A national hospital purchasing agency is equipping its regional supply depots. Night deliveries wait on the floor until staff arrive, and pallets are moved by hand trucks past people on foot. The depots need a driverless pallet stacker: a small forklift that finds a pallet on the floor, carries it along fixed routes and sets it on a low rack, with open floor below, without an operator.

It works indoors in heated, dry stores at 5 to 40 °C, on sealed concrete with joints and door tracks. It shares aisles, doors and goods lifts with people. A typical hour brings six pallets, each carried 100 m, lifted to full height and followed by 100 m of empty travel. Over ten years that makes about 150,000 lifts.

It takes EN 13698 pallets of 800 x 1,200 mm from the narrow end. Each of the two openings there is 227.5 mm wide and 100 mm high, on either side of a 145 mm middle block. It charges itself at the depots' existing 24 V, 100 A wall stations, whose contacts sit 485 mm above the floor on the truck's right, seen facing away from the forks.

The agency tenders for 400 trucks a year.

| Need | Target or limit |
|---|---|
| Rated load | 1,400 kg, centred 600 mm from the fork heel |
| Lift | 1,600 mm, at 100 mm/s or more with rated load |
| Length, width, height with forks down | at most 1,900 x 1,050 x 2,300 mm |
| Turning radius | at most 1,350 mm |
| Own mass, for the goods lifts | at most 800 kg |
| Speed on the long routes | at least 1.3 m/s empty, 1.0 m/s loaded |
| Floor steps | 3 mm |
| Running time | 10 h at the duty above |
| Supply and protection | 24 V, IP20 |
| Safety | ISO 3691-4 |
| Price | at most €35,000 each |

# The design

**Where the load goes**

The load decides the layout. A counterbalanced truck would have its front axle about 100 mm behind the fork heel, so the pallet pulls with 1,400 kg x 0.7 m = 980 kg m. An 800 kg truck would need its own centre 1.2 m behind that axle. With 1,220 mm forks, the length limit leaves 680 mm for the whole body. So the truck gets two support legs under the forks, with the load axle at x = -605, almost below the load's centre at -600.

The pallet sets the heights. Its opening is 100 mm high, and I put the fork tops at 88. The forks are 70 mm deep channels that straddle the legs. The legs run from 20 to 66 mm above the floor, 12 mm below the forks' top plates. Forks 180 mm wide at 390 mm centres leave 15 and 32.5 mm beside them in each opening.

The rated load and the truck's own share put about 7.5 kN on each leg's rollers. At the fork heel, where the leg bars begin to deepen, that is 7.5 x 0.605 = 4.5 kN m. Two 20 x 46 mm bars alone would see about 320 MPa, close to S355's yield. Two 10 mm decks between them close each leg to a box with W of about 32,900 mm³, and the stress falls to about 140 MPa. Each leg ends in a rocking bogie with two 80 mm rollers, so that both keep their share of the load over a floor joint.

**Forks that survive 150,000 lifts**

Each fork carries 6.9 kN at 600 mm, or 4.1 kN m at the heel. A weld in that corner would be the first thing to crack. I therefore cut the heel as two L-shaped 20 mm ribs that pass through the carriage plate, with a 30 mm radius in the solid steel. Their W of 2 x 20 x 70²/6 = 32,700 mm³ gives 126 MPa, and somewhat more in the radius. The folded fork is butted to them 63 mm further out. With a bar inside each web, that section has about 39,600 mm³ and sees 93 MPa at its lower edge.

**Lifting 1,600 mm within a 2,300 mm height limit**

A telescopic mast would be lower, but it doubles the channels and rollers. The height limit allows a single-stage mast: two channels that end at 1,993 mm, with a 12 mm cap. That choice serves the price.

A ram acting directly on the carriage would need 1,600 mm of stroke and would end more than 3.2 m up, far above any mast that could guide its head. I use a central ram at half the travel, with two sheaves and two leaf chains. Load and carriage weigh about 1,540 kg, so the chains carry 7.5 kN each against 49 kN breaking load. The ram pushes 30.2 kN, and on a 50 mm bore that is 15.4 MPa, or 17 with friction; the relief valve opens at 18. At 58 mm/s the pump delivers 6.8 l/min, about 1.8 kW, from a 3 kW motor.

The load hangs 646 mm from the chains. With the forks' own weight that makes 9.2 kN m, taken by four bought combined bearings 275 mm apart: 16.8 kN each. Their catalogue capacity is 68 kN, so the mast flange is the more critical side, and its rating of 22 kN must be confirmed with the profile's supplier.

**One driven wheel**

Two differential wheels would need a second traction motor and gearbox. One steered wheel on the centre line needs only a small steering motor besides its own, and at 90 degrees the truck turns about the middle of its load axle.

The truck weighs 680 kg, with its centre about 720 mm ahead of the load axle by my estimate. That puts 5.5 kN on the front. Two sprung castors take 0.5 kN each, which leaves 4.5 kN on the drive wheel. Rigid castors could lift it off an uneven floor.

Rolling at 2% resistance with the rated load takes 2,080 x 9.81 x 0.02 = 408 N, or 47 N m at the 230 mm wheel. Pulling away at 0.3 m/s² adds 72. The 1.5 kW motor and 24:1 gearbox give 108 N m rated and 270 at the peak. At 3,000 rpm the truck does 1.5 m/s.

Turning the 75 mm tyre on the spot takes about 0.6 x 4,500 x 0.075/4 = 51 N m. A 400 W gearmotor through 35:1 and a 4:1 gear pair gives 150.

The gearbox hangs in a slewing ring, and the traction motor stands still on a plate above, driving down through the steering axis. Steering therefore bends no cable. The ring needs a true seat, so the 20 mm deck is milled as a loose plate and screwed to the welded chassis.

The brake holds 8 N m, which is 1.67 kN at the floor and already asks for a friction of 0.37. Twice the brake would only skid. Loaded, the truck stops from 1.2 m/s in about 760 mm, so the two safety scanners at the nose corners must look further ahead than that.

**Making 400 a year**

At this number, plate that is laser-cut, folded and MAG-welded needs no tooling beyond fixtures. Legs, chassis and carriage are S355; the skirt is S235; panels and lids are 3 mm DC01. Cast frames would need patterns for every large piece. The nose cover is a single ABS shell. An injection mould of that size would weigh on every truck, so the shell is vacuum-formed with 3 degrees of draft and trimmed on a router. Only the small head cowl, with its cored bosses, is moulded. Pins and axles are turned and ground, and the steering gears are hobbed from 42CrMo4. Ram, pump, gearbox, ring, motors, bearings, sensors and controllers are bought.

**Energy and cables**

One pallet costs roughly 15 Wh to lift, 15 to carry and 5 for the empty way back. Six an hour and 150 W of controls make 360 W. A lithium iron phosphate battery of 24 V and 180 Ah holds 4.3 kWh in 58 kg and takes about 74 A from the stations. The heated store spares it charging in frost.

The fork cable hangs in a loop inside the mast. Sensor leads run up inside the post, which carries the navigation lidar above the mast cap. All of the nose cover's leads share one loom and plug, with enough loop to draw the cover 350 mm forward before unplugging.

**Assembly and service**

The welded, painted chassis takes the deck, bogies and castors first, then the drive unit from below and its motors on top of the deck. Pump unit and ram follow. The carriage is lowered into the mast from the top, then come crosshead, chains, electrics, battery, post and cap. Skirt and panels close the truck, and the nose cover goes on last, so it is also the first thing off for service.

**Check**

- Rated load: met for legs, forks and chains by the sums above. The ram's 6% in hand rests on guessed friction; should it stall, the relief valve must open later. The mast flange's rating is still to be confirmed, and a proof load to be tested.
- Lift: met in height. A switch stops it at 1,610 mm and the ram at 1,620. Speed with rated load is about 115 mm/s, to be tested.
- Pallet: met in size, with 12 mm of headroom. Finding it and the rack to 15 mm isn't shown: sensor and steering errors must be added up.
- Size: met at 1,722 x 951 x 2,042 mm (limit 1,900 x 1,050 x 2,300). The raised carriage reaches 2,045.
- Turning radius: met, about 1,190 of 1,350 mm to the scanner hood's corner.
- Mass: met, 680 of 800 kg.
- Speed: met nose first, 1.5 m/s empty and 1.2 loaded, against 1.3 and 1.0.
- Floor steps: met while rolling, but not yet from rest. The bogies rock 3 degrees each way, 5.5 mm between their rollers, and the castors have 5 mm of travel. From rest with the loaded rollers against a 3 mm step, rigid rollers would need about 3.1 kN, and the drive's peak is 2.3 kN. How much the polyurethane helps is to be tested. A truck that pulls there and doesn't move must therefore back off 300 mm and take the step at 0.3 m/s, which isn't programmed yet. Even if one of each bogie's rollers, 106 mm apart, had already climbed, that leaves 194 mm of run-up, and at 0.3 m/s² it takes 150. Lifting 15 kN by the bogies' 1.5 mm takes 22 J, twice over, and 2,080 kg at that speed bring 94.
- Running time: about 12 h by the sum above when new; to be tested. Below 83% of its capacity the battery misses 10 h, so it must be replaced by then.
- 24 V and the charging position: met, 485 mm up on the right, but 80 mm inside the scanner hood's edge: the agency must say how far its stations reach. IP20: to be tested.
- 5 to 40 °C: not shown for heat; the temperatures under the cover must be worked out.
- ISO 3691-4: missed as long as no safety scanner watches the forks' side. With a third one there, to be tested and certified.
- Ten years of lifts: the fork seam stays below 100 MPa, good for about 2 million cycles at a sound butt weld. The legs' welds, at 140 MPa and over floor joints, still need a fatigue sum. Wear of the mast track is to be tested.
- Price: not costed; quotes must show that it stays within €35,000. The single-stage mast, single driven wheel, plate weldments and formed cover serve it.

Some weak spots stay open. No safety scanner looks past the forks, so travel that way is held to 0.3 m/s. That one can't stay, because even at a creep 2 tonnes can pin someone against a rack: no truck may leave the works without a third safety scanner that watches that side and stops it. Its place, how it sees past a carried pallet and how it still lets the forks into a waiting one have to be worked out, and it adds to the price. It must also guard the 300 mm that the truck backs off from a step. The model still lacks this scanner. The pallet's openings keep the track at 390 mm, so the truck also creeps with the forks raised. Its sideways stability there has to be calculated and tilt-tested before release. The heel radius holds a pallet 20 to 25 mm off the carriage plate, which takes about 0.3 kN off the drive wheel. And one braked wheel makes for long stops with a load; where a floor grips less than 0.37, the truck must drive slower.

design.py (build123d, millimetres) builds the pieces and their assembly, and ends with product, the parts list, where each made piece names the folder of its shop programs. Its other words: bodies: what moves as one, the first standing still; joins: how the copies of a body hold; joints: a tree, each at 0 in the pose drawn; stops: copies that meet at the end of a range; couples: gears, screws, belts and cables; rolls: how it runs on the floor; cables: drawn only; order: each copy with the way it comes from, and how far; show: about six seconds of the product at work; along: threaded on before the wire is fixed; carries: the load of its use; yearly: how many are made in a year; spec: the ratings, loads, sizes and flows of such a product; drives: what moves each axis; tools: tool points with their payload; unit: two parts of one bought reducer or screw. Part 1 of 4:

FILE: design.py
"""Laser-guided pallet stacker: 1,400 kg at 600 mm, 1,600 mm lift, 24 V.

x = 0 is the fork heel, +x the nose, +y the left side, z = 0 the floor.
"""
import functools
import math

from build123d import *


SIDES = (-1, 1)  # right, left
UP, DOWN, FORE, AFT, LEFT, RIGHT = (0, 0, 1), (0, 0, -1), (1, 0, 0), (-1, 0, 0), (0, 1, 0), (0, -1, 0)
CLEAR = {3: 3.4, 4: 4.5, 5: 5.5, 6: 6.6, 8: 9, 10: 11, 16: 17}  # ISO 273, medium; M16 fine
PITCH = {3: 0.5, 4: 0.7, 5: 0.8, 6: 1, 8: 1.25, 10: 1.5, 16: 2}
FINE = {18: 1}  # the sensors' M18 x 1
RUN_OUT = 3  # a blind hole's core goes so much deeper than its thread
LEAD = 0.5  # lead-in chamfer
DEBURR = 0.3  # edge break on plates that a hand meets and the tumbler cannot take
SEAT_GRIP = 0.015  # interference of a bearing ring that is pressed home

# ---- Forks, for the EN 13698 pallet
FORK_L, FORK_W, FORK_H, FORK_T, FORK_R = 1220, 180, 70, 10, 15
FORK_TOP, FORK_Y = 88, 195
TIP_L, TIP_W, TIP_R, TIP_H, TIP_T = 130, 120, 36, 48, 6
TIP_BEVEL, TIP_GAP = 6, 1.5  # the rim's ends stop at the root gap of their seam
# Each heel is two L-shaped ribs that pass through the carriage plate, so no weld lies in its corner; the fork is butted to their toes.
# The rated 4.1 kN m give 135 MPa in the ribs' radius and at most 100 of tension at a weld: 2 million lifts at FAT 100
HEEL_X = -63
HEEL_R, HEEL_TOP = 30, 128
BAR_L, BAR_TAPER, BAR_T = 420, 160, 8  # a bar inside each web gives that seam W = 39,600 mm3
BAR_H, BAR_Y = FORK_H - FORK_T - FORK_R, FORK_W / 2 - FORK_T - BAR_T / 2
AXLE_X = -605
OPENING = (164, 88, 22)  # length, width, corner
EYE_D, EYE_Z = 18, 58  # M18 x 1 sensor in each tip
DUCT_D, DUCT_X, DUCT_L, DUCT_ANGLE = 8, -110, 800, 30  # its lead's tube lies in the fork's inner corner, beside the leg
DUCT_Y = FORK_W / 2 - FORK_T - FORK_R + (FORK_R - DUCT_D / 2) * math.cos(math.radians(DUCT_ANGLE))
DUCT_Z = FORK_TOP - FORK_T - FORK_R + (FORK_R - DUCT_D / 2) * math.sin(math.radians(DUCT_ANGLE))
TIP_CLIP_X, SINK_D = -1016, 11.2  # a countersunk screw in each fork's top holds a clip for that lead
PALLET_EYE, PALLET_EYE_L = (-83, 108), 35  # a sensor in the carriage plate sees the pallet's deck when it is home
PALLET_CLIP = (-35, 145)  # a clip holds its lead flat on the plate, clear of the ram's clamp as the carriage passes

# ---- Carriage
# The ram ends the travel both ways: the lowered carriage hangs in its chains 8 mm clear of legs and tie, the raised one 10 under the mast cap
LIFT, TOP_LIMIT, FULL_LIFT = 1600, 1610, 1620  # rated, at the top switch, at the ram's end
BACK_T, BACK_W, BACK_TOP, BACK_KNEE, BACK_SHOULDER = 20, 338, 425, 312, 283
ARM_T, ARM_X, ARM_FOOT, ARM_TOP, ARM_EAR = 25, 176, 53, 363, 36  # roller arms, with an ear round the upper stud
RIB_T, RIB_FOOT, SLOT_PLAY = 20, 44, 0.25  # the heel's ribs
BOX_Z, BOX = 285, (50, 100, 6, 9)  # a tube leads the inner rib's torque to the roller arm
BOX_X = BACK_T + BOX[0]
FOLD_KNEE, FOLD_X, FOLD_Z = 28, 66, 104  # a folded plate carries each fork's top on to that tube, and closes the heel to a box
# The rated 9.2 kN m about the chains put 16.8 kN on each combined bearing, where the mast profile is rated for 22 kN. Stud and flange tilt
# 4 mrad against each other at most, which moves the crown's 14 mm of contact by 4: no edge bears. A new track sees 1,240 MPa; it beds in
# by 0.04 mm, and then bears 900 over 18 mm
GUIDE_Z, GUIDE_D, GUIDE_W, GUIDE_EDGE, GUIDE_CROWN = (88, 363), 88.4, 30, 3, 1000
STUD_D, STUD_L, STUD_COLLAR, STUD_END, JOURNAL_D, GUIDE_COVER = 45, 13, (59, 10.5), 15, 54, 5
GUIDE_H, SIDE_D, SIDE_W, SIDE_PIN, SIDE_PLAY = 45, 26, 22, 10, 0.5  # shims set the side roller's crest to the web, from 44 to 46
LUG_Z, LUG_T, LUG_L = 158, 20, 46
FLAG_Z, FLAG_T, WIRE_X, WIRE_Y = 350, 8, 130, 195  # draw-wire arm

# ---- Legs and load rollers
LEG_END, LEG_Z, LEG_TOP, LEG_HEEL, LEG_T, LEG_GAP = -730, 20, 66, 230, 20, 96
# The bars keep their full depth to LAP_X, welded through in slots of the floor tie: 7.7 kN on a bogie give 105 MPa there, 150 of tension at most
LEG_KNEE, LAP_X = 60, 130
LEG_Y = [s * FORK_Y + k * (LEG_GAP + LEG_T) / 2 for s in SIDES for k in SIDES]
LEG_DECK_L, LEG_DECK_T = 552, 10  # two decks close each leg to a box
ROLLER_D, ROLLER_W, TANDEM = 80, 70, 106
PIN_D, BOGIE_T, BOGIE_H, BOGIE_GAP = 20, 10, 44, 74
PIVOT_L, AXLE_COLLAR, STUB_D = 148, 26, 18
PIVOT_SHIM = 2  # 0.2 to 3 a side, picked for the leg as welded: it may be 134 to 139.6 wide
PIVOT_CLIP = LEG_GAP / 2 + LEG_T + PIVOT_SHIM + 0.1
STUB_GRIP = 0.05  # ground stubs in reamed holes
B6204, B6206 = (20, 47, 14, 28.6), (30, 62, 16, 42)  # bore, outside, width, inner ring
CLIP_20, CLIP_30 = (19, 1.2, 2.6, 4), (28.6, 1.5, 3.5, 5)  # DIN 471: groove, thickness, width, lug

# ---- Chassis and mast
HALF_W = 376
WALL_X, WALL_T, WALL_W = 192, 10, 366  # the bulkhead
FACE_X = WALL_X + WALL_T
MAST_TRACK, MAST_FLANGE, MAST_T = 90, 58, 18
MAST_W = MAST_TRACK + 2 * MAST_T
MAST_X = WALL_X - MAST_W / 2
GUIDE_PLAY = (MAST_TRACK - GUIDE_D) / 2 - 0.03  # the lower rollers run on the front flanges, the upper ones on the rear
GUIDE_AT = [(MAST_X - k * GUIDE_PLAY, z) for k, z in zip(SIDES, GUIDE_Z)]
ARM_Y = HALF_W - MAST_T - SIDE_PLAY - GUIDE_H - ARM_T
HEEL_W = ARM_Y - RIB_T - FORK_Y  # from a fork's middle to its ribs
RIB_Y = [s * FORK_Y + k * (HEEL_W + RIB_T / 2) for s in SIDES for k in SIDES]
RIB_INSIDE = FORK_Y - HEEL_W - RIB_T
TIE_X, TIE_Z, TIE_T, TIE_WELL = 62, 24, 20, 30
TIE_W = HALF_W - 2  # its ends stand back, so that the skirt seats on the mast's webs alone
LEG_DECKS = [(TIE_X, TIE_Z), (LAP_X, LEG_TOP - LEG_DECK_T - 2)]  # front ends: the lower deck runs on flush into the tie
MAST_Z = TIE_Z + TIE_T
MAST_TOP, CAP_T = 1993, 12
CAP_HOLES = [(MAST_X + k * (MAST_W - MAST_T) / 2, s * (HALF_W - MAST_T / 2)) for s in SIDES for k in SIDES]
WINDOW_W, WINDOW_TOP = 112, 430  # the drive wheel swings through the bulkhead
DECK_Z, DECK_T, DECK_W = 301, 20, 315  # the scanners' cables rise past its ends
DECK_TOP = DECK_Z + DECK_T
BAY_Y, BAY_T, BAY_L = 133, 20, 180
# The deck is machined loose, then screwed down on the bay walls and, by its rear edge, to the bulkhead
DECK_BOLTS, DECK_EDGE, DECK_THREAD = (252, 322), [s * y for s in SIDES for y in (165, 280, 302)], 24
SEAT_Z, SEAT_T, SEAT_L, SEAT_W = 160, 15, 158, 167  # castor seats
CASTOR_X, CASTOR_Y, CASTOR_D, CASTOR_W, TRAIL = 296, 255, 115, 55, 30
CASTOR_PLATE, CASTOR_BOLTS, CASTOR_T, SHIM_T = 120, 94, 8, 2
CASTOR_H = SEAT_Z - SHIM_T

# ---- Lift
RAM_X, RAM_Z, RAM_D, RAM_BORE, ROD_D, RAM_L, FOOT_T = 96, 140, 60, 50, 40, 920, 20
RAM_BOLTS = [(-24, 48), (24, -48)]
RAM_PORT = (RAM_X, 48, RAM_Z + 85)  # G3/8, with the burst valve
SHEAVE_Z, SHEAVE_D, SHEAVE_W, CHAIN_R, CHAIN_D, CHAIN_Y, GROOVE_W, GROOVE_R = 1110, 116, 36, 50, 14, 80, 24, 1
CHAIN_P, CHAIN_W, CHAIN_STANDS = 15.875, 20, 10  # BL534; so many pitches above the anchor beam never bend
HEAD_D, HEAD_NECK, HEAD_FLAT, HEAD_LAND, SPIGOT_D, SPIGOT_L = 60, 40, 25, 40, 25, 20
HEAD_SHOULDER, HEAD_HALF = CHAIN_Y - SHEAVE_W / 2, CHAIN_Y + SHEAVE_W / 2 + 6
BEAM_Z, BEAM_T, CLAMP_Y, CLAMP_L = 872, 20, 40, 42
KEEPER_X, KEEPER_T, KEEPER_GAP, KEEPER_BOLTS = (-30, 64), 4, 2, [(0, -15), (0, 15)]  # the keeper covers both sheaves and slides on a rod
STAY_X, STAY_D, STAY_BUSH = 46, 20, 23  # that rod, which keeps the crosshead square
STAY_L = MAST_TOP + CAP_T - 1 - BEAM_Z - BEAM_T
SLACK_Z, SLACK_BOLTS = 1020, (-22, 22)  # a switch's sprung roller leans on each chain
HOSE_X, HOSE_Y, HOSE_Z, HOSE_R, ELBOW_L = 160, 270, 585, 115, 22  # DN8 to EN 853 bends to R115
PORT_D, PORT_PITCH, PORT_L = 16.66, 1.337, 12  # G3/8
# A straight adaptor seals in the valve block; a socket reaches it through the bulkhead's window, and the elbow's swivel nut stands free behind the plate
PORT_FLATS, PORT_WINDOW, ADAPTOR_HEX, ADAPTOR_L, SWIVEL = 22, 40, 10, 24, (15, 30)
PACK_X, PACK_Y, PACK_Z, PACK_H, PACK_BOLTS = 277, HOSE_Y, 550, 70, 72
LOAD_SWITCH = (-40, 62, 107)  # a safety pressure switch beside the sensor: place along the block, foot, end
P_CLIP, LEAD_Y, LEAD_Z = 11, 160, 400  # a clip's screw lies so far beside its cable; the left tip's lead crosses the carriage here
TROUGH_Y, TROUGH_Z, TROUGH_L, TROUGH = -262, 340, 1630, (40, 20, 2)
TROUGH_HOLES = (390, 760, 1290, 1130)  # the last also holds the clip of the fork cable's loop
LOOP_CLIP_Z, LOOP_FOOT, LOOP_CREST = 305, 240, 350  # that loop with the forks down
LOOP_Z, REAR_WAY, ENCODER_WAY, SLACK_WAY, WALL_WAY = 1222, (-214, 350), (82, 462), (-25, 990), 28  # cable ways through the bulkhead
WALL_WAYS = [SLACK_WAY, (TROUGH_Y, LOOP_Z), REAR_WAY, ENCODER_WAY]
ANCHOR_H, ANCHOR_PIN, ANCHOR_THREAD = 68, 58, (-42, 23)  # between its nuts each anchor takes up 15 of stretch
CLIP_Y, CLIP_Z, CONDUIT = 340, (1350, 1513, 1676, 1839), (210, 354)
SWITCH_Z = {-1: ARM_TOP + TOP_LIMIT, 1: 1464}  # they see the roller arms: top limit on the right, the height encoder's check mark on the left
SWITCH_Y = 334
LOW_EYE, LOW_GAP = (-ARM_Y - ARM_T / 2, 280), 4  # a safety switch is on only while it sees the right arm: up to 220 mm of lift

# ---- Drive and steering
DRIVE_X, WHEEL_D, WHEEL_W, RIM_D, WHEEL_PCD = 272, 230, 75, 190, 76
WHEEL_Z = WHEEL_D / 2
RING_BORE, RING_RACE, RING_D, RING_H, RING_PCD_IN, RING_PCD_OUT = 115, 178, 240, 28, 140, 220
RING_SEAT, RING_PLAY = 3, 0.08  # the outer ring is centred in a recess of the deck
GEAR_Z = DECK_Z + RING_SEAT
RING_Z = GEAR_Z - RING_H
DECK_BORE, CABLE_WAY = 198, 20
DECK_HOLES = [(x - DRIVE_X, s * (BAY_Y + BAY_T / 2)) for s in SIDES for x in DECK_BOLTS]
COUNTER_Y, HELICAL, BEVEL = 66, 4, 6  # gearbox stages
MODULE, GEAR_N, PINION_N, GEAR_FACE, BACKLASH = 2.5, 76, 19, 24, 0.15
GEAR_H, GEAR_HUB, GEAR_BORE, GEAR_PILOT, GEAR_SINK = 56, 168, 80, 3, 18
GEAR_TOP = GEAR_Z + GEAR_H
PINION_Z, PINION_FACE, PINION_KEY = GEAR_TOP - GEAR_FACE - 2, 32, (6, 28)
# The traction motor stands still on a plate over the ring gear, and only the gearbox swivels: steering bends no cable
BRIDGE_Z, BRIDGE_T, BRIDGE, BRIDGE_SEAT = GEAR_TOP + 4, 12, (236, 118), 146
STRUT_D, STRUT_PILOT, STRUT_NOSE, STRUT_L, STRUT_WASHER = 20, 13, 6, BRIDGE_Z - DECK_TOP, (8.4, 21, 4)
MOTOR_Z = BRIDGE_Z + BRIDGE_T
MOTOR_D, MOTOR_L, MOTOR_PILOT, MOTOR_RIM, MOTOR_FLANGE, MOTOR_SHAFT = 120, 165, 80, 160, 12, 19
BRAKE_D, BRAKE_H, BRAKE_PCD, ENCODER_H, ENCODER_PCD = 103, 43, 90, 18, 66
# The encoder's hub slides onto the motor's tail shaft, and a screw draws its slit collar shut
TAIL_D, TAIL_PLAY, GRIP_D, GRIP_H, GRIP_SLIT, GRIP_Y, GRIP_SEAT = 14, 0.02, 32, 8, 1, 11, 4
GRIP_TOP = ENCODER_H + 1 + GRIP_H
GRIP_BOLT = (GRIP_Y, GRIP_TOP - GRIP_H / 2)
RELEASE_X, RELEASE_W = 70, 16  # the hand release springs back when it is let go, and a switch under its lever reports it
STEER_Y = -MODULE * (GEAR_N + PINION_N) / 2
STEER_RATIO, STEER_SHAFT, STEER_PILOT, STEER_PCD, STEER_L = 35, 20, 50, 70, 205
# The pinion slides onto its keyed shaft, and an end screw and washer clamp it against the shoulder
STEER_PLAY, END_WASHER, END_THREAD = 0.02, (CLEAR[5], 25, 6), 16
MOUNT_W, MOUNT_BACK, MOUNT_FRONT, MOUNT_STEP, MOUNT_H, MOUNT_T = 72, -80, 35, -34, 59, 12
MOUNT_BOLTS, MOUNT_DOWELS, DOWEL_DEPTH = [(-22, -66), (22, -66)], [(-22, -46), (22, -46)], 14
DOWEL_SLOT = 8  # the second dowel stands in a slot that points at the first, so it only clocks the mount
ANGLE_AT, ANGLE_FOOT, ANGLE_H, ANGLE_BOLTS = 45, 8, 90, [(-10, 57), (10, 57)]  # a safety encoder has its own pinion on the ring gear
STOP_T, STOP_X, STOP_Z = 8, -12, DECK_TOP + 2  # a screw's head in the gear's hub meets a plate at 92 degrees each way
GUARD_X, GUARD_Z, GUARD_T, GUARD_W = 147, (290, 436), 2, (48, 110, 136)
GUARD_HOLES = [(s * 125, z) for s in SIDES for z in (335, 416)]

# ---- Skin
NOSE_X, BOW_R, BOW_ANGLE, CORNER_R = 402, 2800, 5.5, 75
COVER_X, COVER_Z, COVER_T, EDGE_R = 242, 251, 3.6, 14
DRAFT = 3  # of the nose cover's flanks
COVER_PLAY, COVER_PAD = 0.5, 2.5  # the cover draws out forward between the flat side panels; rubber washers fill the wedge
REST_Y, REST = 200, (40, 30, 12)  # two blocks stand it on the drive deck
CONSOLE_Z, SLOPE = 1314, 37
SIN, COS = math.sin(math.radians(SLOPE)), math.cos(math.radians(SLOPE))
CONSOLE = Plane((COVER_X, 0, CONSOLE_Z), x_dir=(COS, 0, -SIN), z_dir=(SIN, 0, COS))  # x runs down the slope
BOND = 0.1  # glue line
CHEEK_X, CHEEK_T, CHEEK_DROP = 300, 4, 19
CHEEK = [(400, 258), (338, 266, 150), (229, 318, 400), (82, 425, 90), (97, 655, 2000), (141, 1036, 160), (335, 1185), (362, 1260), (400, 1260)]
PANEL_X, PANEL_TOP, PANEL_T = 76, 1300, 3
WEB_HOLES = (100, 164)  # either side of the side rollers' track
PANEL_HOLES = [(WEB_HOLES[0], z) for z in (300, 620, 940, 1260)]
FLANK_S, FLANK_Z, BOSS = 32, (360, 730, 1100), (30, 40, 12)
SKIRT_Z, SKIRT_T = 26, 6
SKIRT_HOLES = [(x, z) for x in WEB_HOLES for z in (75, 225)]
HOOD_Z, HOOD_T = 164, 6
HOOD = [(395, 125), (413, 125), (432, 270, 200), (502, 372, 30), (502, 446, 25), (470, 475.5, 25), (425, 475.5, 60), (266, 420, 200), (200, 391), (200, 370), (300, 300)]
SHELF = [(395, 105), (417, 105), (440, 290, 200), (478, 380, 30), (468, 440, 30), (410, 456, 40), (266, 418, 200), (200, 391), (200, 370), (300, 300)]
SCAN_ANGLE, SCAN_OUT, SCAN_W, SCAN_BACK, SCAN_CABLE_Z = 40, 163, 90, -60, 140
SCAN_HOLES, CRADLE_T, SCAN_WINDOW = [(-38, 128), (-38, 148)], 4, 108
SCAN_SHIM, SCAN_SLOP, SCAN_WASHER = 1.5, 7, (5.3, 15, 1)  # shims of 1 to 2 suit the cradle as welded; its wide holes level the scan plane
CRADLE_W = SCAN_W / 2 + SCAN_SHIM + CRADLE_T
TRIM_X, TRIM_Y, TRIM_Z, TRIM_H, TRIM_T = 150, 275, 203, 14, 3
BADGE_Z, BADGE, BADGE_FLAT, BADGE_R = 332, (270, 48, 1), 15, 8
STRIP_Z, STRIP_L, STRIP_W, DOT_Z, DOT_D = 696, 376, 30, 970, 46
LENS_Z, LENS_L, LENS_W, LENS_T, LENS_RISE = 750, 520, 62, 8, 4
LENS_X = NOSE_X - COVER_T - 0.2 - LENS_T
LIGHT_HOLES, SPACER_L = [(u, v) for u in (-240, -85, 70, 250) for v in (-23, 23)], 4
BOARD_T, LIGHT_BOARD = 1.6, (-290, 260, 54)  # from, to, width
BUTTON_HOLE, BUTTON_D, LEGEND_D, LEGEND_T = 22.3, 22, 60, 1  # IEC 60947-5-1
NOSE_STOP_Z, SIDE_STOP = 1135, (222, 1180)
ISOLATOR, ISOLATOR_SHAFT = (SIDE_STOP[0], 1247), 8  # the battery isolator is turned and padlocked from outside the left side panel
BUTTONS = [(s, y) for s in (52, 122) for y in (125, 205, 285)]
DISPLAY_AT, DISPLAY, DISPLAY_BODY = (92, -218), (150, 206, 9), (112, 166, 30)
DISPLAY_HOLES = [(k * 52, s * 94) for k in SIDES for s in SIDES]
GLASS, FACIA_H, FACIA_STEP, STATUS_AT = (96, 158), 108, 0.8, (63, -10)  # the glass lies in a sunk facia between two raised bands
CHARGE_AT, CHARGE = (180, 485), (124, 88, 12)
CHARGE_HOLES = [(CHARGE_AT[0] + k * 54, CHARGE_AT[1]) for k in SIDES]
CHARGE_WAY, CHARGE_SEAT = (216, 485), 7.5
LID_X, LID_T, LID_HOLES, LID_WAY = 184, 3, (100, 220), 12

# ---- Sensor post
POST_X, POST, POST_TOP = 228, (100, 120, 4, 8), 1917  # tube depth, width, wall, corner
SHROUD_X, SHROUD_NOSE, SHROUD_BEVEL, SHROUD_T, SHROUD_Z = 174, 305, 16, 2, 1256
SHROUD_W, CLINCH_D = POST[1] / 2 + SHROUD_T, 6.4
SHROUD_HOLES = [(x, z) for x, low in ((193, 1358), (263, 1324)) for z in (low, 1585, 1790)]
NOTCH_S, NOTCH_W, COLLAR_W = 84, SHROUD_W + 2, 14
PLINTH_Z, PLINTH_T, PLINTH, POST_FOOT_T = 1214, 12, (130, 184), 8
POST_Z = PLINTH_Z + PLINTH_T + POST_FOOT_T
POST_BOLTS = [(k * 50, s * 78) for k in SIDES for s in SIDES]
PLATE_Z, PLATE = 1487, (72, 215, 1)
CROWN_T, HEAD_X, HEAD_W = 8, 340, 146  # the head
COWL_X, COWL_H, COWL_RIM, COWL_T = 192, 92, 28, 3.5
GATE_Y, GATE_W, GATE_H, GATE_PAD = 100, 8, 2.5, 0.5  # a pad on the cowl's rear wall takes the mould's gate, clear of the crown
CROWN_Z = POST_TOP + CROWN_T
PILLARS, PILLAR_D = [(182, -120), (182, 120)], 24
PILLAR_SHIM = (8.4, PILLAR_D, 2)  # 0 to 4, picked so that the mast cap does not strain the crown
PILLAR_L = MAST_TOP - CROWN_Z - PILLAR_SHIM[2]
COWL_BOLTS = [(x, s * 133) for x in (215, 305) for s in SIDES]
LIDAR_X, LIDAR_W, LIDAR_H, LIDAR_EAR = 258, 106, 117, 76
BEACON, AERIAL, DOME_WAY_Z, CAMERA_Z = (LIDAR_X, 106), (LIDAR_X, -106), POST_TOP - 40, 1750

# ---- Electrics
TRAY_Z, TRAY_T, BATTERY_Y, BATTERY = 665, 5, -60, (174, 500, 300)
BATTERY_X, BATTERY_TOP = FACE_X + 2, TRAY_Z + BATTERY[2]
TRAY_HOLES, TRAY_DROP = [BATTERY_Y + y for y in (-180, -60, 60, 180)], 36
STRAP_Y, STRAP_LEG, STRAP_T = (-220, 20), 30, 4
PANEL_AT, GEAR_PLATE = (0, 1110), (690, 190, 8)
GEAR_PLATE_HOLES = [(s * 328, PANEL_AT[1] + k * 84) for s in SIDES for k in SIDES]
STOP_BOARD_AT, STOP_BOARD, STOP_BOARD_HOLES = (21, 1060), (110, 80), [(u, v) for u in (-50, 50) for v in (-35, 35)]
STOP_PLUGS = {"supply": (-4, -30), "navigation": (-32, -30), "safety": (-30, 4), "right stop": (-34, 28), "nose stop": (-14, 28), "left stop": (6, 28),
              "reset": (30, 28), "contactors": (36, 4), "drives": (30, -30)}
LIGHT_PLUG = -280
EAR_T = 4
BATTERY_PLUGS, BATTERY_PLUG, PLUG_SINK = {1: (116, -40), -1: (116, -155)}, (96, 44, 34), 24  # the main plug's leads leave to the left, the charge plug's to the right
PLUG_NOSE, PLUG_LATCH, PLUG_BARB = (86, 34), (12, 1.5), 0.7  # a sprung tongue at each end of the nose: width, thickness
PLUG_POLES, PLUG_LEAD_Z = {"signal": -30, "minus": 0, "plus": 30}, 18
ISOLATOR_STUDS = (22, 26, 14)  # to each side, above its base, length
# All of the nose cover's leads run in one loom to one plug; the loom's loop lets the cover come 350 mm forward before that is pulled
LOOM_SOCKET, LOOM_PLUG_H, LOOM_EARS, LOOM_D = (80, 30, 32), 44, [(-47, 0), (47, 0)], 12
SADDLES, SADDLE_W, SADDLE_H = [(-90, 1125), (-125, 1000), (-125, 560)], 28, 10  # (y, z) inside the cover: the loom's, and two for the light's lead
SOCKET_ROWS = {"Safety controller": 3, "Minus bar": 5}  # the others have two
UNITS = {  # place of the base's middle, the way it faces, width, height, depth, sockets
    "Navigation controller": ((FACE_X + GEAR_PLATE[2], -235, 1100), FORE, 170, 146, 40, 16),
    "Safety controller": ((FACE_X + GEAR_PLATE[2], -92, 1100), FORE, 108, 146, 70, 18),
    "Converter": ((FACE_X + GEAR_PLATE[2], 21, 1150), FORE, 100, 92, 45, 4),
    "Main fuse": ((FACE_X + GEAR_PLATE[2], 98, 1100), FORE, 36, 130, 36, 2),
    "Main contactor": ((FACE_X + GEAR_PLATE[2], 155, 1100), FORE, 70, 130, 60, 6),
    "Second contactor": ((FACE_X + GEAR_PLATE[2], 229, 1100), FORE, 70, 130, 60, 6),
    "Branch fuses": ((FACE_X + GEAR_PLATE[2], 305, 1100), FORE, 74, 130, 50, 6),
    "Precharge resistor": ((FACE_X + GEAR_PLATE[2], 229, 1186), FORE, 34, 80, 14, 0),
    "Pump controller": ((FACE_X, 280, 930), FORE, 140, 140, 55, 8),
    "Traction drive": ((FACE_X, 147, 450), FORE, 90, 210, 60, 10),
    "Steering drive": ((FACE_X, -255, 520), FORE, 90, 140, 45, 6),
    "Isolator": ((FACE_X, 150, 1256), FORE, 70, 98, 40, 0),
    "Minus bar": ((FACE_X, 125, 990), FORE, 36, 150, 30, 5),
    "Sounder": ((FACE_X, -265, 390), FORE, 70, 98, 40, 1),
    "Height encoder": ((WALL_X, WIRE_Y, 235), AFT, 70, 110, 80, 0),
    "Fork junction box": ((FOLD_X, -FORK_Y, 180), FORE, 60, 90, 24, 4),
    "Rear lidar": ((RAM_X - 10, 0, 85), AFT, 56, 84, 30, 0),
    "Depth camera": ((SHROUD_NOSE, 0, CAMERA_Z), FORE, 84, 88, 42, 0),
}


# ---------------------------------------------------------------- Helpers
def at(point, z=UP, x=None):
    """A place at point whose own z looks that way."""
    return Location(Plane(point, x_dir=x or (LEFT if abs(Vector(z).X) > 0.99 else FORE), z_dir=z))


def bolt_circle(pcd, count, start=0.0):
    return [(pcd / 2 * math.cos(a), pcd / 2 * math.sin(a)) for a in (math.radians(start + 360 * k / count) for k in range(count))]


def outline(corners):
    """A face through corners (u, v), or (u, v, radius) where they are rounded."""
    points, ends = [Vector(c[:2]) for c in corners], []
    with BuildSketch() as face:
        with BuildLine():
            for before, p, after, c in zip(points[-1:] + points, points, points[1:] + points, corners):
                a, b, r = (before - p).normalized(), (after - p).normalized(), sum(c[2:])
                half = math.radians(a.get_angle(b)) / 2
                ends.append((p + a * r / math.tan(half), p + b * r / math.tan(half)))
                if r:
                    ThreePointArc(ends[-1][0], p + (a + b).normalized() * (r / math.sin(half) - r), ends[-1][1])
            for (_, start), (end, _) in zip(ends, ends[1:] + ends):
                Line(start, end)
        make_face()
    return face.sketch


def whole(half, axis=0):
    """Half an outline and its mirror image, with that coordinate reversed."""
    return half + [tuple(-v if k == axis else v for k, v in enumerate(c)) for c in reversed(half)]


def band(line, t):
    """The section of a folded sheet that lies left of line; a corner's radius is the one on that line."""
    ways = [(Vector(b[:2]) - Vector(a[:2])).normalized() for a, b in zip(line, line[1:])]
    other = []
    for c, a, b in zip(line, ways[:1] + ways, ways + ways[-1:]):
        p = Vector(c[:2]) + Vector(-a.Y - b.Y, a.X + b.X) * t / (1 + a.dot(b))
        other.append((p.X, p.Y, *(r - math.copysign(t, a.cross(b).Z) for r in c[2:])))
    return outline(line + other[::-1])


def channel(w, h, t):
    """A channel's section, open toward +y."""
    return outline(whole([(w / 2, 0), (w / 2, h), (w / 2 - t, h), (w / 2 - t, t)]))


def plan(out, rear, draft=0):
    """The body seen from above, from x = rear round the nose, so far outside the cover."""
    bow, lean = math.radians(BOW_ANGLE), math.radians(draft)
    apex = NOSE_X - BOW_R + (BOW_R + out) / math.cos(bow)
    rim = HALF_W - COVER_PLAY * bool(draft) + out / math.cos(lean)
    y = (rim - (apex - COVER_X) * math.tan(lean)) / (1 - math.tan(bow) * math.tan(lean))
    x, end = apex - y * math.tan(bow), rim - (rear - COVER_X) * math.tan(lean)
    return [(rear, -end), (x, -y, CORNER_R + out), (apex, 0, BOW_R + out), (x, y, CORNER_R + out), (rear, end)]


def pad(face, start, end, plane=Plane.XY, mode=Mode.ADD):
    """Extrudes a sketch between two heights over a plane."""
    extrude(plane.offset(start) * face, amount=end - start, dir=plane.z_dir, mode=mode)


def block(xs, ys, zs, corner=0, mode=Mode.ADD):
    """A box between its limits, with rounded upright edges."""
    pad(outline([(x, y, corner)[:3 if corner else 2] for x, y in zip((*xs, *xs[::-1]), (ys[0], *ys, ys[1]))]), *zs, mode=mode)


def rod(d, start, end, points=((0, 0),), plane=Plane.XY, mode=Mode.ADD):
    """Round bosses between two heights over a plane."""
    with Locations(plane.offset((start + end) / 2)), Locations(*points):
        Cylinder(d / 2, end - start, mode=mode)


def bore(d, start, end, points=((0, 0),), plane=Plane.XY):
    rod(d, start, end, points, plane, Mode.SUBTRACT)


def blind_thread(d, depth, points, plane):
    """Tapped holes that go into the plane's face."""
    bore(d, -depth, 0, points, plane)
    bore(d - PITCH[d], -depth - RUN_OUT, 0, points, plane)


def break_edges(part, t, size):
    """Chamfers the outline and the windows of a plate t thick, on both its faces."""
    if size:
        normals = {}
        for face in part.faces():
            for edge in (e for w in face.wires() if len(w.edges()) > 2 for e in w.edges()):
                normals.setdefault(edge, []).append(face.normal_at(edge @ 0.5))
        chamfer([e for e, ways in normals.items() if abs(ways[0].dot(ways[-1])) < 0.01 and abs(e.length - t) > 0.01], size)


def turned(profile, plane=Plane.XZ):
    """Revolves (radius, z) about z."""
    revolve(plane * outline(profile), Axis.Z)


def teeth(count):
    """An involute spur gear's outline, 20 degrees, with a tooth on +x."""
    pitch, angle = MODULE * count / 2, math.radians(20)
    base, root, tip = pitch * math.cos(angle), pitch - 1.25 * MODULE, pitch + MODULE
    start = max(base, root)
    radii = [start + (tip - start) * f for f in (0, 0.1, 0.3, 0.6, 1)]

    def point(r, side, k):
        roll = math.acos(min(base / r, 1))
        half = (math.pi * MODULE / 2 - BACKLASH) / (2 * pitch) + math.tan(angle) - angle - math.tan(roll) + roll
        a = 2 * math.pi * k / count + side * half
        return r * math.cos(a), r * math.sin(a)

    edges = []
    for k in range(count):
        for side in SIDES:
            edges.append(Edge.make_spline([Vector(point(r, side, k)) for r in radii]))
            if base > root:
                edges.append(Edge.make_line(point(root, side, k), point(base, side, k)))
        edges.append(Edge.make_three_point_arc(point(tip, -1, k), point(tip, 0, k), point(tip, 1, k)))
        edges.append(Edge.make_three_point_arc(point(root, 1, k), point(root, 0, k + 0.5), point(root, -1, k + 1)))
    return Face(Wire(edges))


def unit_place(name):
    point, way = UNITS[name][:2]
    return at(point, way, UP if name in ("Rear lidar", "Precharge resistor", "Minus bar") else (0, way[0], 0))


def unit_ears(name):
    """Where a unit's two screws enter what carries it."""
    return [(unit_place(name) * Pos(0, k * (UNITS[name][3] / 2 - 7))).position for k in SIDES]


def unit_holes(*xs):
    """The (y, z) of the screws of all units that stand on these faces."""
    return [(p.Y, p.Z) for name, u in UNITS.items() if u[0][0] in xs for p in unit_ears(name)]


def unit_sockets(name):
    """The sockets on a unit's face, counted up each column."""
    w, h, _, count = UNITS[name][2:]
    rows = SOCKET_ROWS.get(name, 2)
    columns = math.ceil(count / rows)
    return [((k // rows - (columns - 1) / 2) * w / columns, (k % rows - (rows - 1) / 2) * (h - 28) / rows) for k in range(count)]


ACROSS = Plane((0, 0, 0), x_dir=FORE, z_dir=RIGHT)  # sketches in (x, z); heights run toward the right side
CORNER = Vector(plan(0, 0)[3][0] - CORNER_R * math.tan(math.radians(45 - BOW_ANGLE / 2)), HALF_W - CORNER_R)
RING_INNER, RING_OUTER = bolt_circle(RING_PCD_IN, 8, 22.5), bolt_circle(RING_PCD_OUT, 8, 22.5)
MOTOR_BOLTS, BRAKE_BOLTS = bolt_circle(RING_PCD_IN, 4, 45), bolt_circle(BRAKE_PCD, 3, 60)
ENCODER_BOLTS, WHEEL_BOLTS = bolt_circle(ENCODER_PCD, 2, 90), bolt_circle(WHEEL_PCD, 5, 90)
STEER_BOLTS = bolt_circle(STEER_PCD, 4, 45)
STRUTS, RING_BOLTS = [p for p in RING_OUTER if abs(p[0]) > abs(p[1])], [p for p in RING_OUTER if abs(p[0]) < abs(p[1])]
ANGLE = Vector(bolt_circle(-2 * STEER_Y, 1, ANGLE_AT)[0])
CASTOR_HOLES = [(k * CASTOR_BOLTS / 2, s * CASTOR_BOLTS / 2) for k in SIDES for s in SIDES]


def on_corner(side, out, z=0):
    """A place on a nose corner's diagonal, with x pointing outward."""
    return Pos(CORNER.X, side * CORNER.Y, z) * Rot(0, 0, side * SCAN_ANGLE) * Pos(out, 0)


def on_panel(side, z, out=0):
    """A cover screw's place on a side panel's inner face, with z pointing outward."""
    return at((COVER_X + FLANK_S, side * (HALF_W + out), z), (0, side, 0))


def on_flank(side, z, out=0):
    """Where that screw passes the cover's drafted flank."""
    lean = math.radians(DRAFT)
    return on_panel(side, z, out / math.cos(lean) - COVER_PLAY - FLANK_S * math.tan(lean)) * Rot(0, DRAFT, 0)


# ---------------------------------------------------------------- Chassis: one MAG weldment, with a bolted deck and cap
def make_floor_tie(deburr=DEBURR):
    with BuildPart() as p:
        pad(outline(whole([(TIE_X, TIE_W, 5), (FACE_X, TIE_W, 5), (FACE_X, WINDOW_W), (150, 60, 30)], 1)), 0, TIE_T)
        for y in LEG_Y:
            block((TIE_X, LAP_X), (y - LEG_T / 2 - SLOT_PLAY, y + LEG_T / 2 + SLOT_PLAY), (0, TIE_T), mode=Mode.SUBTRACT)
        for s in SIDES:  # the lower guide rollers sink into these as the chains stretch
            block((MAST_X - TIE_WELL, MAST_X + TIE_WELL), sorted((s * (HALF_W - MAST_FLANGE + 2), s * (HALF_W - MAST_T - 2))), (0, TIE_T), 5, Mode.SUBTRACT)
        break_edges(p.part, TIE_T, deburr)
    return p.part


def make_leg_bar(deburr=DEBURR):
    with BuildPart() as p:
        pad(outline([(LEG_END, LEG_Z + 12, 5), (LEG_END + 40, LEG_Z, 40), (LAP_X, LEG_Z, 3), (LAP_X, MAST_Z), (WALL_X, MAST_Z), (WALL_X, LEG_HEEL),
                     (LAP_X, LEG_HEEL, 20), (LEG_KNEE, LEG_TOP, 90), (LEG_END, LEG_TOP, 10)]), -LEG_T / 2, LEG_T / 2, ACROSS)
        bore(PIN_D, -LEG_T, LEG_T, [(AXLE_X, ROLLER_D / 2)], ACROSS)
        break_edges(p.part, LEG_T, deburr)
    return p.part


def make_leg_deck():
    with BuildPart() as p:
        block((-LEG_DECK_L, 0), (-LEG_GAP / 2, LEG_GAP / 2), (0, LEG_DECK_T))
    return p.part


def make_leg_nose():
    with BuildPart() as p:
        block((0, 20), (-LEG_GAP / 2, LEG_GAP / 2), (0, LEG_T))
    return p.part


def make_ram_beam():
    half = FORK_Y - LEG_GAP / 2 - LEG_T
    with BuildPart() as p:
        pad(outline(whole([(half, MAST_Z), (half, RAM_Z - FOOT_T)])), -10, 10, Plane.YZ)
        bore(5, -10, 10, unit_holes(RAM_X - 10), Plane.YZ)
        bore(22, -10, 10, [UNITS["Rear lidar"][0][1:]], Plane.YZ)
    return p.part


def make_ram_seat():
    half = FORK_Y - LEG_GAP / 2 - LEG_T
    with BuildPart() as p:
        pad(outline(whole([(-40, 64, 5), (-20, 94, 10), (-20, half), (40, half)], 1)), -FOOT_T, 0)
        bore(10, -FOOT_T, 0, RAM_BOLTS)
    return p.part


def mast_channel(side):
    """The left one stands turned half round, so that its front flange is at -x here."""
    with BuildPart() as p:
        pad(channel(MAST_W, MAST_FLANGE, MAST_T), MAST_Z, MAST_TOP)
        for d, holes in ((6, PANEL_HOLES), (8, SKIRT_HOLES)):
            bore(d, -MAST_T, MAST_T, [(side * (MAST_X - x), z) for x, z in holes], ACROSS)
        if side < 0:
            blind_thread(5, 9, [(x - MAST_X, z) for x, z in CHARGE_HOLES[:1]], ACROSS)
        blind_thread(8, 18, [(x - MAST_X, HALF_W + y) for x, y in CAP_HOLES if y < 0], Plane.XY.offset(MAST_TOP))
        fittings = [(SWITCH_Y, SWITCH_Z[side])] + [(CLIP_Y, z) for z in CLIP_Z if side < 0]
        blind_thread(5, 9, [(HALF_W - y, -side * z) for y, z in fittings], Plane(at((-side * MAST_W / 2, 0, 0), (-side, 0, 0))))
    return p.part


def make_right_mast_channel():
    return mast_channel(-1)


def make_left_mast_channel():
    return mast_channel(1)


def make_bulkhead():
    top, notch = CONSOLE_Z - LID_T, PLINTH[1] / 2 + 3
    with BuildPart() as p:
        pad(outline(whole([(85, WINDOW_TOP, 15), (WINDOW_W, DECK_TOP + 15, 15), (WINDOW_W, MAST_Z), (WALL_W, MAST_Z), (WALL_W, top - 12),
                           (WALL_W - 12, top), (notch, top, 5), (notch, PLINTH_Z)])), 0, WALL_T, Plane.YZ)
        for d, holes in (
                (5, unit_holes(FACE_X, WALL_X) + GUARD_HOLES + [(TROUGH_Y + P_CLIP, z) for z in TROUGH_HOLES]),
                (5, [(s * CHAIN_Y, SLACK_Z + z) for s in SIDES for z in SLACK_BOLTS]),
                (6, GEAR_PLATE_HOLES),
                (EYE_D, [LOW_EYE]),
                (8, [(y, TRAY_Z - TRAY_DROP) for y in TRAY_HOLES] + [(y, BATTERY_TOP + STRAP_LEG) for y in STRAP_Y]),
                (CLEAR[10], [(PACK_Y + k * PACK_BOLTS / 2, PACK_Z + PACK_H / 2) for k in SIDES] + [(y, DECK_Z + DECK_T / 2) for y in DECK_EDGE]),
                (PORT_WINDOW, [(HOSE_Y, HOSE_Z)]),
                (WALL_WAY, WALL_WAYS)):
            bore(d, 0, WALL_T, holes, Plane.YZ)
        blind_thread(5, 9, [(WALL_T / 2, s * y) for s in SIDES for y in LID_HOLES], Plane.XY.offset(top))
    return p.part


def make_drive_deck(seat=RING_SEAT):
    """The ring's seat, the motor struts' holes and the steering mount's dowel holes are cut in one set-up, on the loose plate."""
    with BuildPart() as p:
        pad(Pos(-DRIVE_X, 0) * outline(plan(-8, FACE_X)), 0, DECK_T)
        tongue = [(FACE_X, WINDOW_W - 3), (WALL_X, GUARD_W[1] - 4), (GUARD_X + 3, GUARD_W[0] - 3)]  # it closes the guard from below
        pad(Pos(-DRIVE_X, 0) * outline(whole(tongue, 1)), 0, DECK_T)
        block((-DECK_W, DECK_W), (-DECK_W, DECK_W), (0, DECK_T), mode=Mode.INTERSECT)
        bore(DECK_BORE, 0, DECK_T)
        if seat:
            r, hole = (RING_D + RING_PLAY) / 2, DECK_BORE / 2
            recess = [(hole, 0), (r + LEAD, 0), (r, LEAD), (r, seat), (hole + 2 * LEAD, seat), (hole, seat + 2 * LEAD)]
            revolve(Plane.XZ * outline(recess), Axis.Z, mode=Mode.SUBTRACT)
            bore(STRUT_PILOT, 0, DECK_T, STRUTS)
            bore(6, 0, DECK_T, [(x, STEER_Y + y) for x, y in MOUNT_DOWELS])
        bore(CLEAR[8], 0, DECK_T, RING_BOLTS)
        bore(5, 0, DECK_T, [ANGLE + p for p in ANGLE_BOLTS])
        bore(8, 0, DECK_T, [(x, STEER_Y + y) for x, y in MOUNT_BOLTS])
        bore(CLEAR[10], 0, DECK_T, DECK_HOLES)
        blind_thread(10, DECK_THREAD, [(y, 0) for y in DECK_EDGE], Plane(at((FACE_X - DRIVE_X, 0, DECK_T / 2), AFT)))
    return p.part


def make_gear_guard():
    """Closes the bulkhead's window behind the steering gears."""
    back, wing, flange = GUARD_W
    t, top, x = GUARD_T, GUARD_Z[1], WALL_X - GUARD_T
    with BuildPart() as p:
        pad(band(whole([(x, flange), (x, wing, t), (GUARD_X, back, 2 * t)], 1), t), *GUARD_Z)
        pad(band([(GUARD_X + 4 * t, top + 3 * t), (GUARD_X, top + 3 * t, 2 * t), (GUARD_X, top)], t), 6 - back, back - 6, ACROSS)
        pad(outline(whole([(GUARD_X + 4 * t, back + 4), (x, wing - 4)], 1)), top + 2 * t, top + 3 * t)
        bore(CLEAR[5], x, WALL_X, GUARD_HOLES, Plane.YZ)
    return p.part


def make_bay_wall():
    with BuildPart() as p:
        pad(outline([(0, MAST_Z + 10), (60, MAST_Z + 10, 10), (BAY_L, SEAT_Z - 20, 10), (BAY_L, DECK_Z), (0, DECK_Z)]), -BAY_T / 2, BAY_T / 2, ACROSS)
        blind_thread(10, DECK_THREAD, [(x - FACE_X, 0) for x in DECK_BOLTS], Plane.XY.offset(DECK_Z))
    return p.part


def make_castor_seat():
    x, y = FACE_X - CASTOR_X, BAY_Y + BAY_T - CASTOR_Y
    with BuildPart() as p:
        pad(outline([(x, y), (x + SEAT_L, y), (x + SEAT_L, y + SEAT_W, 14), (x, y + SEAT_W)]), -SEAT_T / 2, SEAT_T / 2)
        bore(10, -SEAT_T, SEAT_T, CASTOR_HOLES)
    return p.part


def make_anchor_beam(deburr=DEBURR):
    depth = WALL_X - RAM_X
    with BuildPart() as p:
        pad(outline(whole([(1, 110, 10), (depth - 36, 150, 20), (depth - 36, 234, 5), (depth, 234)], 1)), 0, BEAM_T)
        bore(RAM_D, 0, BEAM_T)
        bore(CLEAR[16], 0, BEAM_T, [(CHAIN_R, s * CHAIN_Y) for s in SIDES])
        bore(CLEAR[8], 0, BEAM_T, [(STAY_X, 0)])
        blind_thread(8, 18, [(s * CLAMP_Y, 0) for s in SIDES], Plane(at((1, 0, BEAM_T / 2), AFT)))
        break_edges(p.part, BEAM_T, deburr)
    return p.part


def make_post_plinth():
    with BuildPart() as p:
        with BuildSketch():
            RectangleRounded(*PLINTH, 8)
        extrude(amount=PLINTH_T)
        bore(8, 0, PLINTH_T, POST_BOLTS)
        bore(50, 0, PLINTH_T, [(15, 0)])
        blind_thread(5, 11, LOOM_EARS, Plane(at((PLINTH[0] / 2, 0, PLINTH_T / 2), FORE)))
    return p.part


def make_mast_cap(deburr=DEBURR):
    with BuildPart() as p:
        block((WALL_X - MAST_W - 6, WALL_X + 6), (-HALF_W - 6, HALF_W + 6), (0, CAP_T), 10)
        for s in SIDES:  # the upper guide rollers rise into these; the arms' shoulders cannot pass
            block([MAST_X + k * (MAST_TRACK / 2 + 2) for k in SIDES], sorted((s * (ARM_Y - 5), s * (HALF_W - MAST_T))), (0, CAP_T), 4, Mode.SUBTRACT)
        break_edges(p.part, CAP_T, deburr)
        bore(CLEAR[8], 0, CAP_T, CAP_HOLES + PILLARS)
        bore(STAY_D + 0.5, 0, CAP_T, [(RAM_X + STAY_X, 0)])
    return p.part


# ---------------------------------------------------------------- Carriage: one MAG weldment
def make_carriage_plate(deburr=DEBURR):
    foot, inner, outer = FORK_TOP - FORK_H, HEEL_W - SLOT_PLAY, HEEL_W + RIB_T + SLOT_PLAY
    heel = [(FORK_Y + y, *rest) for y, *rest in whole([(-outer, foot, 2), (-outer, HEEL_TOP), (-inner, HEEL_TOP), (-inner, FORK_TOP)])]
    with BuildPart() as p:
        pad(outline(whole([(64, HEEL_TOP, 20), (64, foot, 5), *heel, (BACK_W, foot, 10), (BACK_W, BACK_KNEE, 30), (BACK_SHOULDER, BACK_TOP, 15)])), 0, BACK_T, Plane.YZ)
        pad(outline(whole([(90, 270, 20), (90, 370, 20)])), 0, BACK_T, Plane.YZ, Mode.SUBTRACT)
        break_edges(p.part, BACK_T, deburr)
        bore(5, 0, BACK_T, [(0, LEAD_Z - P_CLIP), PALLET_CLIP], Plane.YZ)
        bore(EYE_D, 0, BACK_T, [PALLET_EYE], Plane.YZ)
    return p.part


def make_roller_arm():
    foot, top, (rear, front) = FORK_TOP - FORK_H, GUIDE_Z[1] + ARM_EAR, [MAST_X + k * ARM_EAR for k in SIDES]
    with BuildPart() as p:
        pad(outline([(BACK_T, foot), (RIB_FOOT - 8, foot, 5), (RIB_FOOT + 4, ARM_FOOT, 12), (ARM_X, ARM_FOOT, 5), (ARM_X, ARM_TOP, 2), (front, ARM_TOP, 5),
                     (front, top, 25), (rear, top, 25), (rear, ARM_TOP, 8), (55, ARM_TOP, 10), (BACK_T, BACK_KNEE + 36)]), -ARM_T / 2, ARM_T / 2, ACROSS)
        bore(STUD_D + 0.2, -ARM_T, ARM_T, GUIDE_AT, ACROSS)
    return p.part


def make_heel_rib(deburr=DEBURR):
    foot, front, top = FORK_TOP - FORK_H, BOX_X + 2, BOX_Z + BOX[1] / 2 + 6
    with BuildPart() as p:
        pad(outline([(HEEL_X, foot), (RIB_FOOT, foot, 5), (front, FORK_TOP, 20), (front, top, 10), (BACK_T, top), (BACK_T, HEEL_TOP), (0, HEEL_TOP),
                     (0, FORK_TOP, HEEL_R), (HEEL_X, FORK_TOP)]), -RIB_T / 2, RIB_T / 2, ACROSS)
        break_edges(p.part, RIB_T, deburr)
    return p.part


def make_heel_plate():
    under, r = FORK_TOP - FORK_T, FORK_R + FORK_T
    with BuildPart() as p:
        pad(band([(HEEL_X, under), (FOLD_KNEE, under, r), (FOLD_X, FOLD_Z, r), (FOLD_X, BOX_Z - BOX[1] / 2)], FORK_T), -HEEL_W, HEEL_W, ACROSS)
        bore(5, FOLD_X - FORK_T, FOLD_X, [(0, z) for _, z in unit_holes(FOLD_X)], Plane.YZ)  # they also vent the box
    return p.part


def make_carriage_beam():
    """The right one lies turned over."""
    d, h, t, r = BOX
    with BuildPart() as p:
        with BuildSketch(ACROSS):
            RectangleRounded(d, h, r)
            RectangleRounded(d - 2 * t, h - 2 * t, r - t, mode=Mode.SUBTRACT)
        extrude(amount=HEEL_W, both=True)
        bore(5, 0, d, [(y - P_CLIP - FORK_Y, z) for y, z in ((LEAD_Y, 0), (-TROUGH_Y, BOX_Z - LOOP_CLIP_Z))], Plane.YZ)
    return p.part


def make_fork_duct():
    with BuildPart() as p:
        rod(DUCT_D, -DUCT_L, 0, plane=Plane.YZ)
        bore(DUCT_D - 2, -DUCT_L, 0, plane=Plane.YZ)
    return p.part


def make_fork(sunk=True, deburr=DEBURR):
    w, r = FORK_W / 2, FORK_R + FORK_T
    with BuildPart() as p:
        pad(band([(w, -FORK_H), (w, 0, r), (-w, 0, r), (-w, -FORK_H)], FORK_T), TIP_L - FORK_L, HEEL_X, Plane.YZ)
        with BuildSketch(), Locations((AXLE_X, 0)):
            RectangleRounded(*OPENING)
        extrude(amount=-FORK_T, mode=Mode.SUBTRACT)
        break_edges(p.part, FORK_T, deburr)
        bore(CLEAR[5], -FORK_T, 0, [(TIP_CLIP_X, 0)])
        if sunk:
            with Locations((TIP_CLIP_X, 0)):
                CounterSinkHole(CLEAR[5] / 2, SINK_D / 2, FORK_T, 90)
    return p.part

def make_fork_bar(deburr=DEBURR):
    with BuildPart() as p:
        pad(outline([(HEEL_X, 0), (HEEL_X, BAR_H), (BAR_TAPER - BAR_L, BAR_H, 50), (-BAR_L, 12, 4), (-BAR_L, 0)]), -BAR_T / 2, BAR_T / 2, ACROSS)
        break_edges(p.part, BAR_T, deburr)
    return p.part


def tip_plan(root):
    """A tip seen from above; it meets the fork at the fork's full width."""
    return whole([(root, FORK_W / 2), (-TIP_L, TIP_W / 2, TIP_R)], 1)


def make_fork_tip(bevel=TIP_BEVEL):
    with BuildPart() as p:
        pad(outline(tip_plan(0)), -FORK_T, 0)
        if bevel:
            chamfer(p.edges().group_by(Axis.Z)[-1].sort_by(Axis.X)[:-1], bevel)
    return p.part


def make_tip_rim():
    with BuildPart() as p:
        pad(band(tip_plan(-TIP_GAP), TIP_T), -FORK_T - TIP_H, -FORK_T)
        bore(EYE_D, -TIP_L, TIP_T - TIP_L, [(0, EYE_Z - FORK_TOP)], Plane.YZ)
    return p.part


def make_chain_lug():
    half = RIB_INSIDE - CHAIN_Y
    with BuildPart() as p:
        pad(outline(whole([(0, half), (LUG_L, half, 17)], 1)), 0, LUG_T)
        bore(CLEAR[16], 0, LUG_T, [(RAM_X - CHAIN_R - BACK_T, 0)])
    return p.part


def make_wire_arm():
    with BuildPart() as p:
        pad(outline(whole([(0, 22), (WIRE_X - BACK_T + 12, 12, 8)], 1)), 0, FLAG_T)
        bore(6, 0, FLAG_T, [(WIRE_X - BACK_T, 0)])
    return p.part


def make_wire_end():
    with BuildPart() as p:
        with BuildSketch():
            RegularPolygon(5, 6, major_radius=False)
        extrude(amount=-8)
        rod(6, 0, FLAG_T)
    return p.part


def p_clip(d):
    """A cable's clip, screwed down at the origin; the cable runs along x."""
    with BuildPart() as p:
        block((-6, 6), (-5, P_CLIP), (0, 1))
        rod(d + 2, -6, 6, [(P_CLIP, d / 2 + 1.1)], Plane.YZ)
        bore(d, -6, 6, [(P_CLIP, d / 2 + 1.1)], Plane.YZ)
        bore(CLEAR[5], 0, 1)
    return p.part


GUIDE_FACE, SIDE_AT = STUD_COLLAR[1] + GUIDE_W, GUIDE_H - SIDE_D / 2


def make_guide_stud():
    spigot, collar, journal, end = STUD_D / 2, STUD_COLLAR[0] / 2, JOURNAL_D / 2, STUD_END
    with BuildPart() as p:
        turned([(0, -STUD_L), (spigot - 1, -STUD_L), (spigot, 1 - STUD_L), (spigot, 0), (collar, 0), (collar, STUD_COLLAR[1] - 0.1),
                (journal, STUD_COLLAR[1] - 0.1), (journal, end), (0, end)])
    return p.part


def make_guide_cover():
    """It keeps the roller on its stud, and carries the side roller's pin."""
    with BuildPart() as p:
        rod(JOURNAL_D, STUD_END, GUIDE_FACE)
        rod(STUD_COLLAR[0], GUIDE_FACE - GUIDE_COVER, GUIDE_FACE)
        block((-SIDE_W / 2 - 0.1, SIDE_W / 2 + 0.1), (-SIDE_D / 2 - 1, SIDE_D / 2 + 1), (GUIDE_H - SIDE_D - 1, GUIDE_H), mode=Mode.SUBTRACT)
        rod(SIDE_PIN, -SIDE_W, SIDE_W, [(0, SIDE_AT)], Plane.YZ)
    return p.part


def make_guide_roller():
    """The crown keeps the load off the tread's edges while stud and flange tilt."""
    r, w, hole, recess = GUIDE_D / 2, GUIDE_W / 2, JOURNAL_D / 2 + 0.03, STUD_COLLAR[0] / 2 + 0.5
    rim, step = r - w ** 2 / (2 * GUIDE_CROWN), w - GUIDE_COVER - 0.1
    with BuildPart() as p:
        with BuildSketch(Plane.XZ) as section:
            with BuildLine():
                Polyline((rim, w), (recess, w), (recess, step), (hole, step), (hole, -w), (rim, -w))
                ThreePointArc((rim, -w), (r, 0), (rim, w))
            make_face()
            fillet(section.vertices().group_by(Axis.X)[-1], GUIDE_EDGE)
        revolve(axis=Axis.Z)
    return p.part


def make_side_roller():
    with BuildPart() as p:
        turned(whole([(SIDE_PIN / 2 + 0.03, SIDE_W / 2), (SIDE_D / 2, SIDE_W / 2, 2)], 1))
    return p.part


def barrel_sensor(wall, length=55):
    """An M18 sensor that looks along z, with its lock nut so far behind its face."""
    with BuildPart() as p:
        rod(EYE_D, -length, 0)
        with BuildSketch(Plane.XY.offset(-wall)):
            RegularPolygon(12, 6, major_radius=False)
        extrude(amount=-4)
    return p.part


# ---------------------------------------------------------------- Lift
def make_ram_barrel():
    with BuildPart() as p:
        block((-36, 36), (-62, 62), (0, FOOT_T), 10)
        rod(RAM_D, 0, RAM_L)
        rod(RAM_D + 8, RAM_L - 45, RAM_L)
        rod(22, -RAM_PORT[1], 0, [(0, 50)], ACROSS)
        rod(24, 38, RAM_PORT[2] - RAM_Z, [(0, RAM_PORT[1])])
        bore(RAM_BORE, FOOT_T + 5, RAM_L - 45)
        bore(ROD_D, RAM_L - 45, RAM_L)
        bore(CLEAR[10], 0, FOOT_T, RAM_BOLTS)
    return p.part


ROD_TOP = SHEAVE_Z - HEAD_FLAT + SPIGOT_L - 1 - RAM_Z


def make_ram_rod():
    with BuildPart() as p:
        rod(RAM_BORE - 0.1, FOOT_T + 5, FOOT_T + 45)
        rod(ROD_D - 0.06, FOOT_T + 45, SHEAVE_Z - HEAD_FLAT - RAM_Z)
        rod(SPIGOT_D - 0.05, FOOT_T + 45, ROD_TOP)
        chamfer(p.edges().sort_by(Axis.Z)[-1], 1)
        blind_thread(10, 25, [(0, 0)], Plane.XY.offset(ROD_TOP))
    return p.part


def make_ram_clamp():
    with BuildPart() as p:
        block((-CLAMP_L, -1), (-CLAMP_Y - 11, CLAMP_Y + 11), (0, BEAM_T), 3)
        bore(RAM_D, 0, BEAM_T)
        bore(CLEAR[8], -CLAMP_L, 0, [(s * CLAMP_Y, BEAM_T / 2) for s in SIDES], Plane.YZ)
    return p.part


def make_crosshead():
    """Turned about z; +x is its top."""
    r, clip = B6206[0] / 2, CHAIN_Y + SHEAVE_W / 2
    with BuildPart() as p:
        turned(whole([(0, HEAD_HALF), (r - 1, HEAD_HALF), (r, HEAD_HALF - 1), (r, clip + CLIP_30[1] + 0.1), (CLIP_30[0] / 2, clip + CLIP_30[1] + 0.1),
                      (CLIP_30[0] / 2, clip), (r, clip), (r, HEAD_SHOULDER), (HEAD_NECK / 2, HEAD_SHOULDER), (HEAD_NECK / 2, HEAD_SHOULDER - 2), (HEAD_D / 2, HEAD_SHOULDER - 12)], 1))
        for s in SIDES:
            block(sorted((s * HEAD_FLAT, s * HEAD_D)), (-HEAD_D, HEAD_D), (-HEAD_LAND, HEAD_LAND), mode=Mode.SUBTRACT)
        bore(SPIGOT_D, -HEAD_FLAT, SPIGOT_L - HEAD_FLAT, plane=Plane.YZ)
        bore(CLEAR[10], -HEAD_FLAT, HEAD_FLAT, plane=Plane.YZ)
        blind_thread(6, 12, KEEPER_BOLTS, Plane.YZ.offset(HEAD_FLAT))
    return p.part


def make_chain_keeper():
    t, knee, top = KEEPER_T, HEAD_LAND - 3, SHEAVE_D / 2 + KEEPER_GAP - HEAD_FLAT
    with BuildPart() as p:
        pad(band(whole([(-CHAIN_Y - SHEAVE_W / 2, top), (-knee, top, t), (-knee, 0, 2 * t)]), t), *KEEPER_X, Plane.YZ)
        bore(CLEAR[6], 0, t, KEEPER_BOLTS)
        bore(17, 0, t)  # round the crosshead screw's head
        bore(STAY_BUSH, 0, t, [(STAY_X, 0)])
    return p.part


def make_keeper_bush():
    r, seat = STAY_D / 2 + 0.07, STAY_BUSH / 2 + 0.02
    with BuildPart() as p:
        turned([(r, 1.5), (15, 1.5), (15, 0), (seat, 0), (seat, LEAD - 5.5), (seat - LEAD, -5.5), (r, -5.5)])
    return p.part


def make_guide_rod():
    with BuildPart() as p:
        rod(STAY_D, 0, STAY_L)
        blind_thread(8, 18, [(0, 0)], Plane(at((0, 0, 0), DOWN)))
    return p.part


def make_sheave():
    """The chain's plates bear on the tread, which is induction-hardened; the flanges stay soft."""
    w, seat, rib = SHEAVE_W / 2, (B6206[1] - SEAT_GRIP) / 2, SHEAVE_W / 2 - B6206[2]
    with BuildPart() as p:
        turned(whole([(seat - 3, rib), (seat, rib), (seat, w - LEAD), (seat + LEAD, w), (SHEAVE_D / 2 - 1, w), (SHEAVE_D / 2, w - 1),
                      (SHEAVE_D / 2, GROOVE_W / 2), (CHAIN_R - CHAIN_D / 2, GROOVE_W / 2, GROOVE_R)], 1))
    return p.part


def bearing_ring(size, outer):
    d, outside, w, split_d = size
    with BuildPart() as p:
        if outer:
            turned([(split_d / 2 + 0.03, 0), (outside / 2, 0, 1), (outside / 2, w, 1), (split_d / 2 + 0.03, w)])
        else:
            turned([(d / 2, 0, 1), (split_d / 2, 0), (split_d / 2, w), (d / 2, w, 1)])
    return p.part
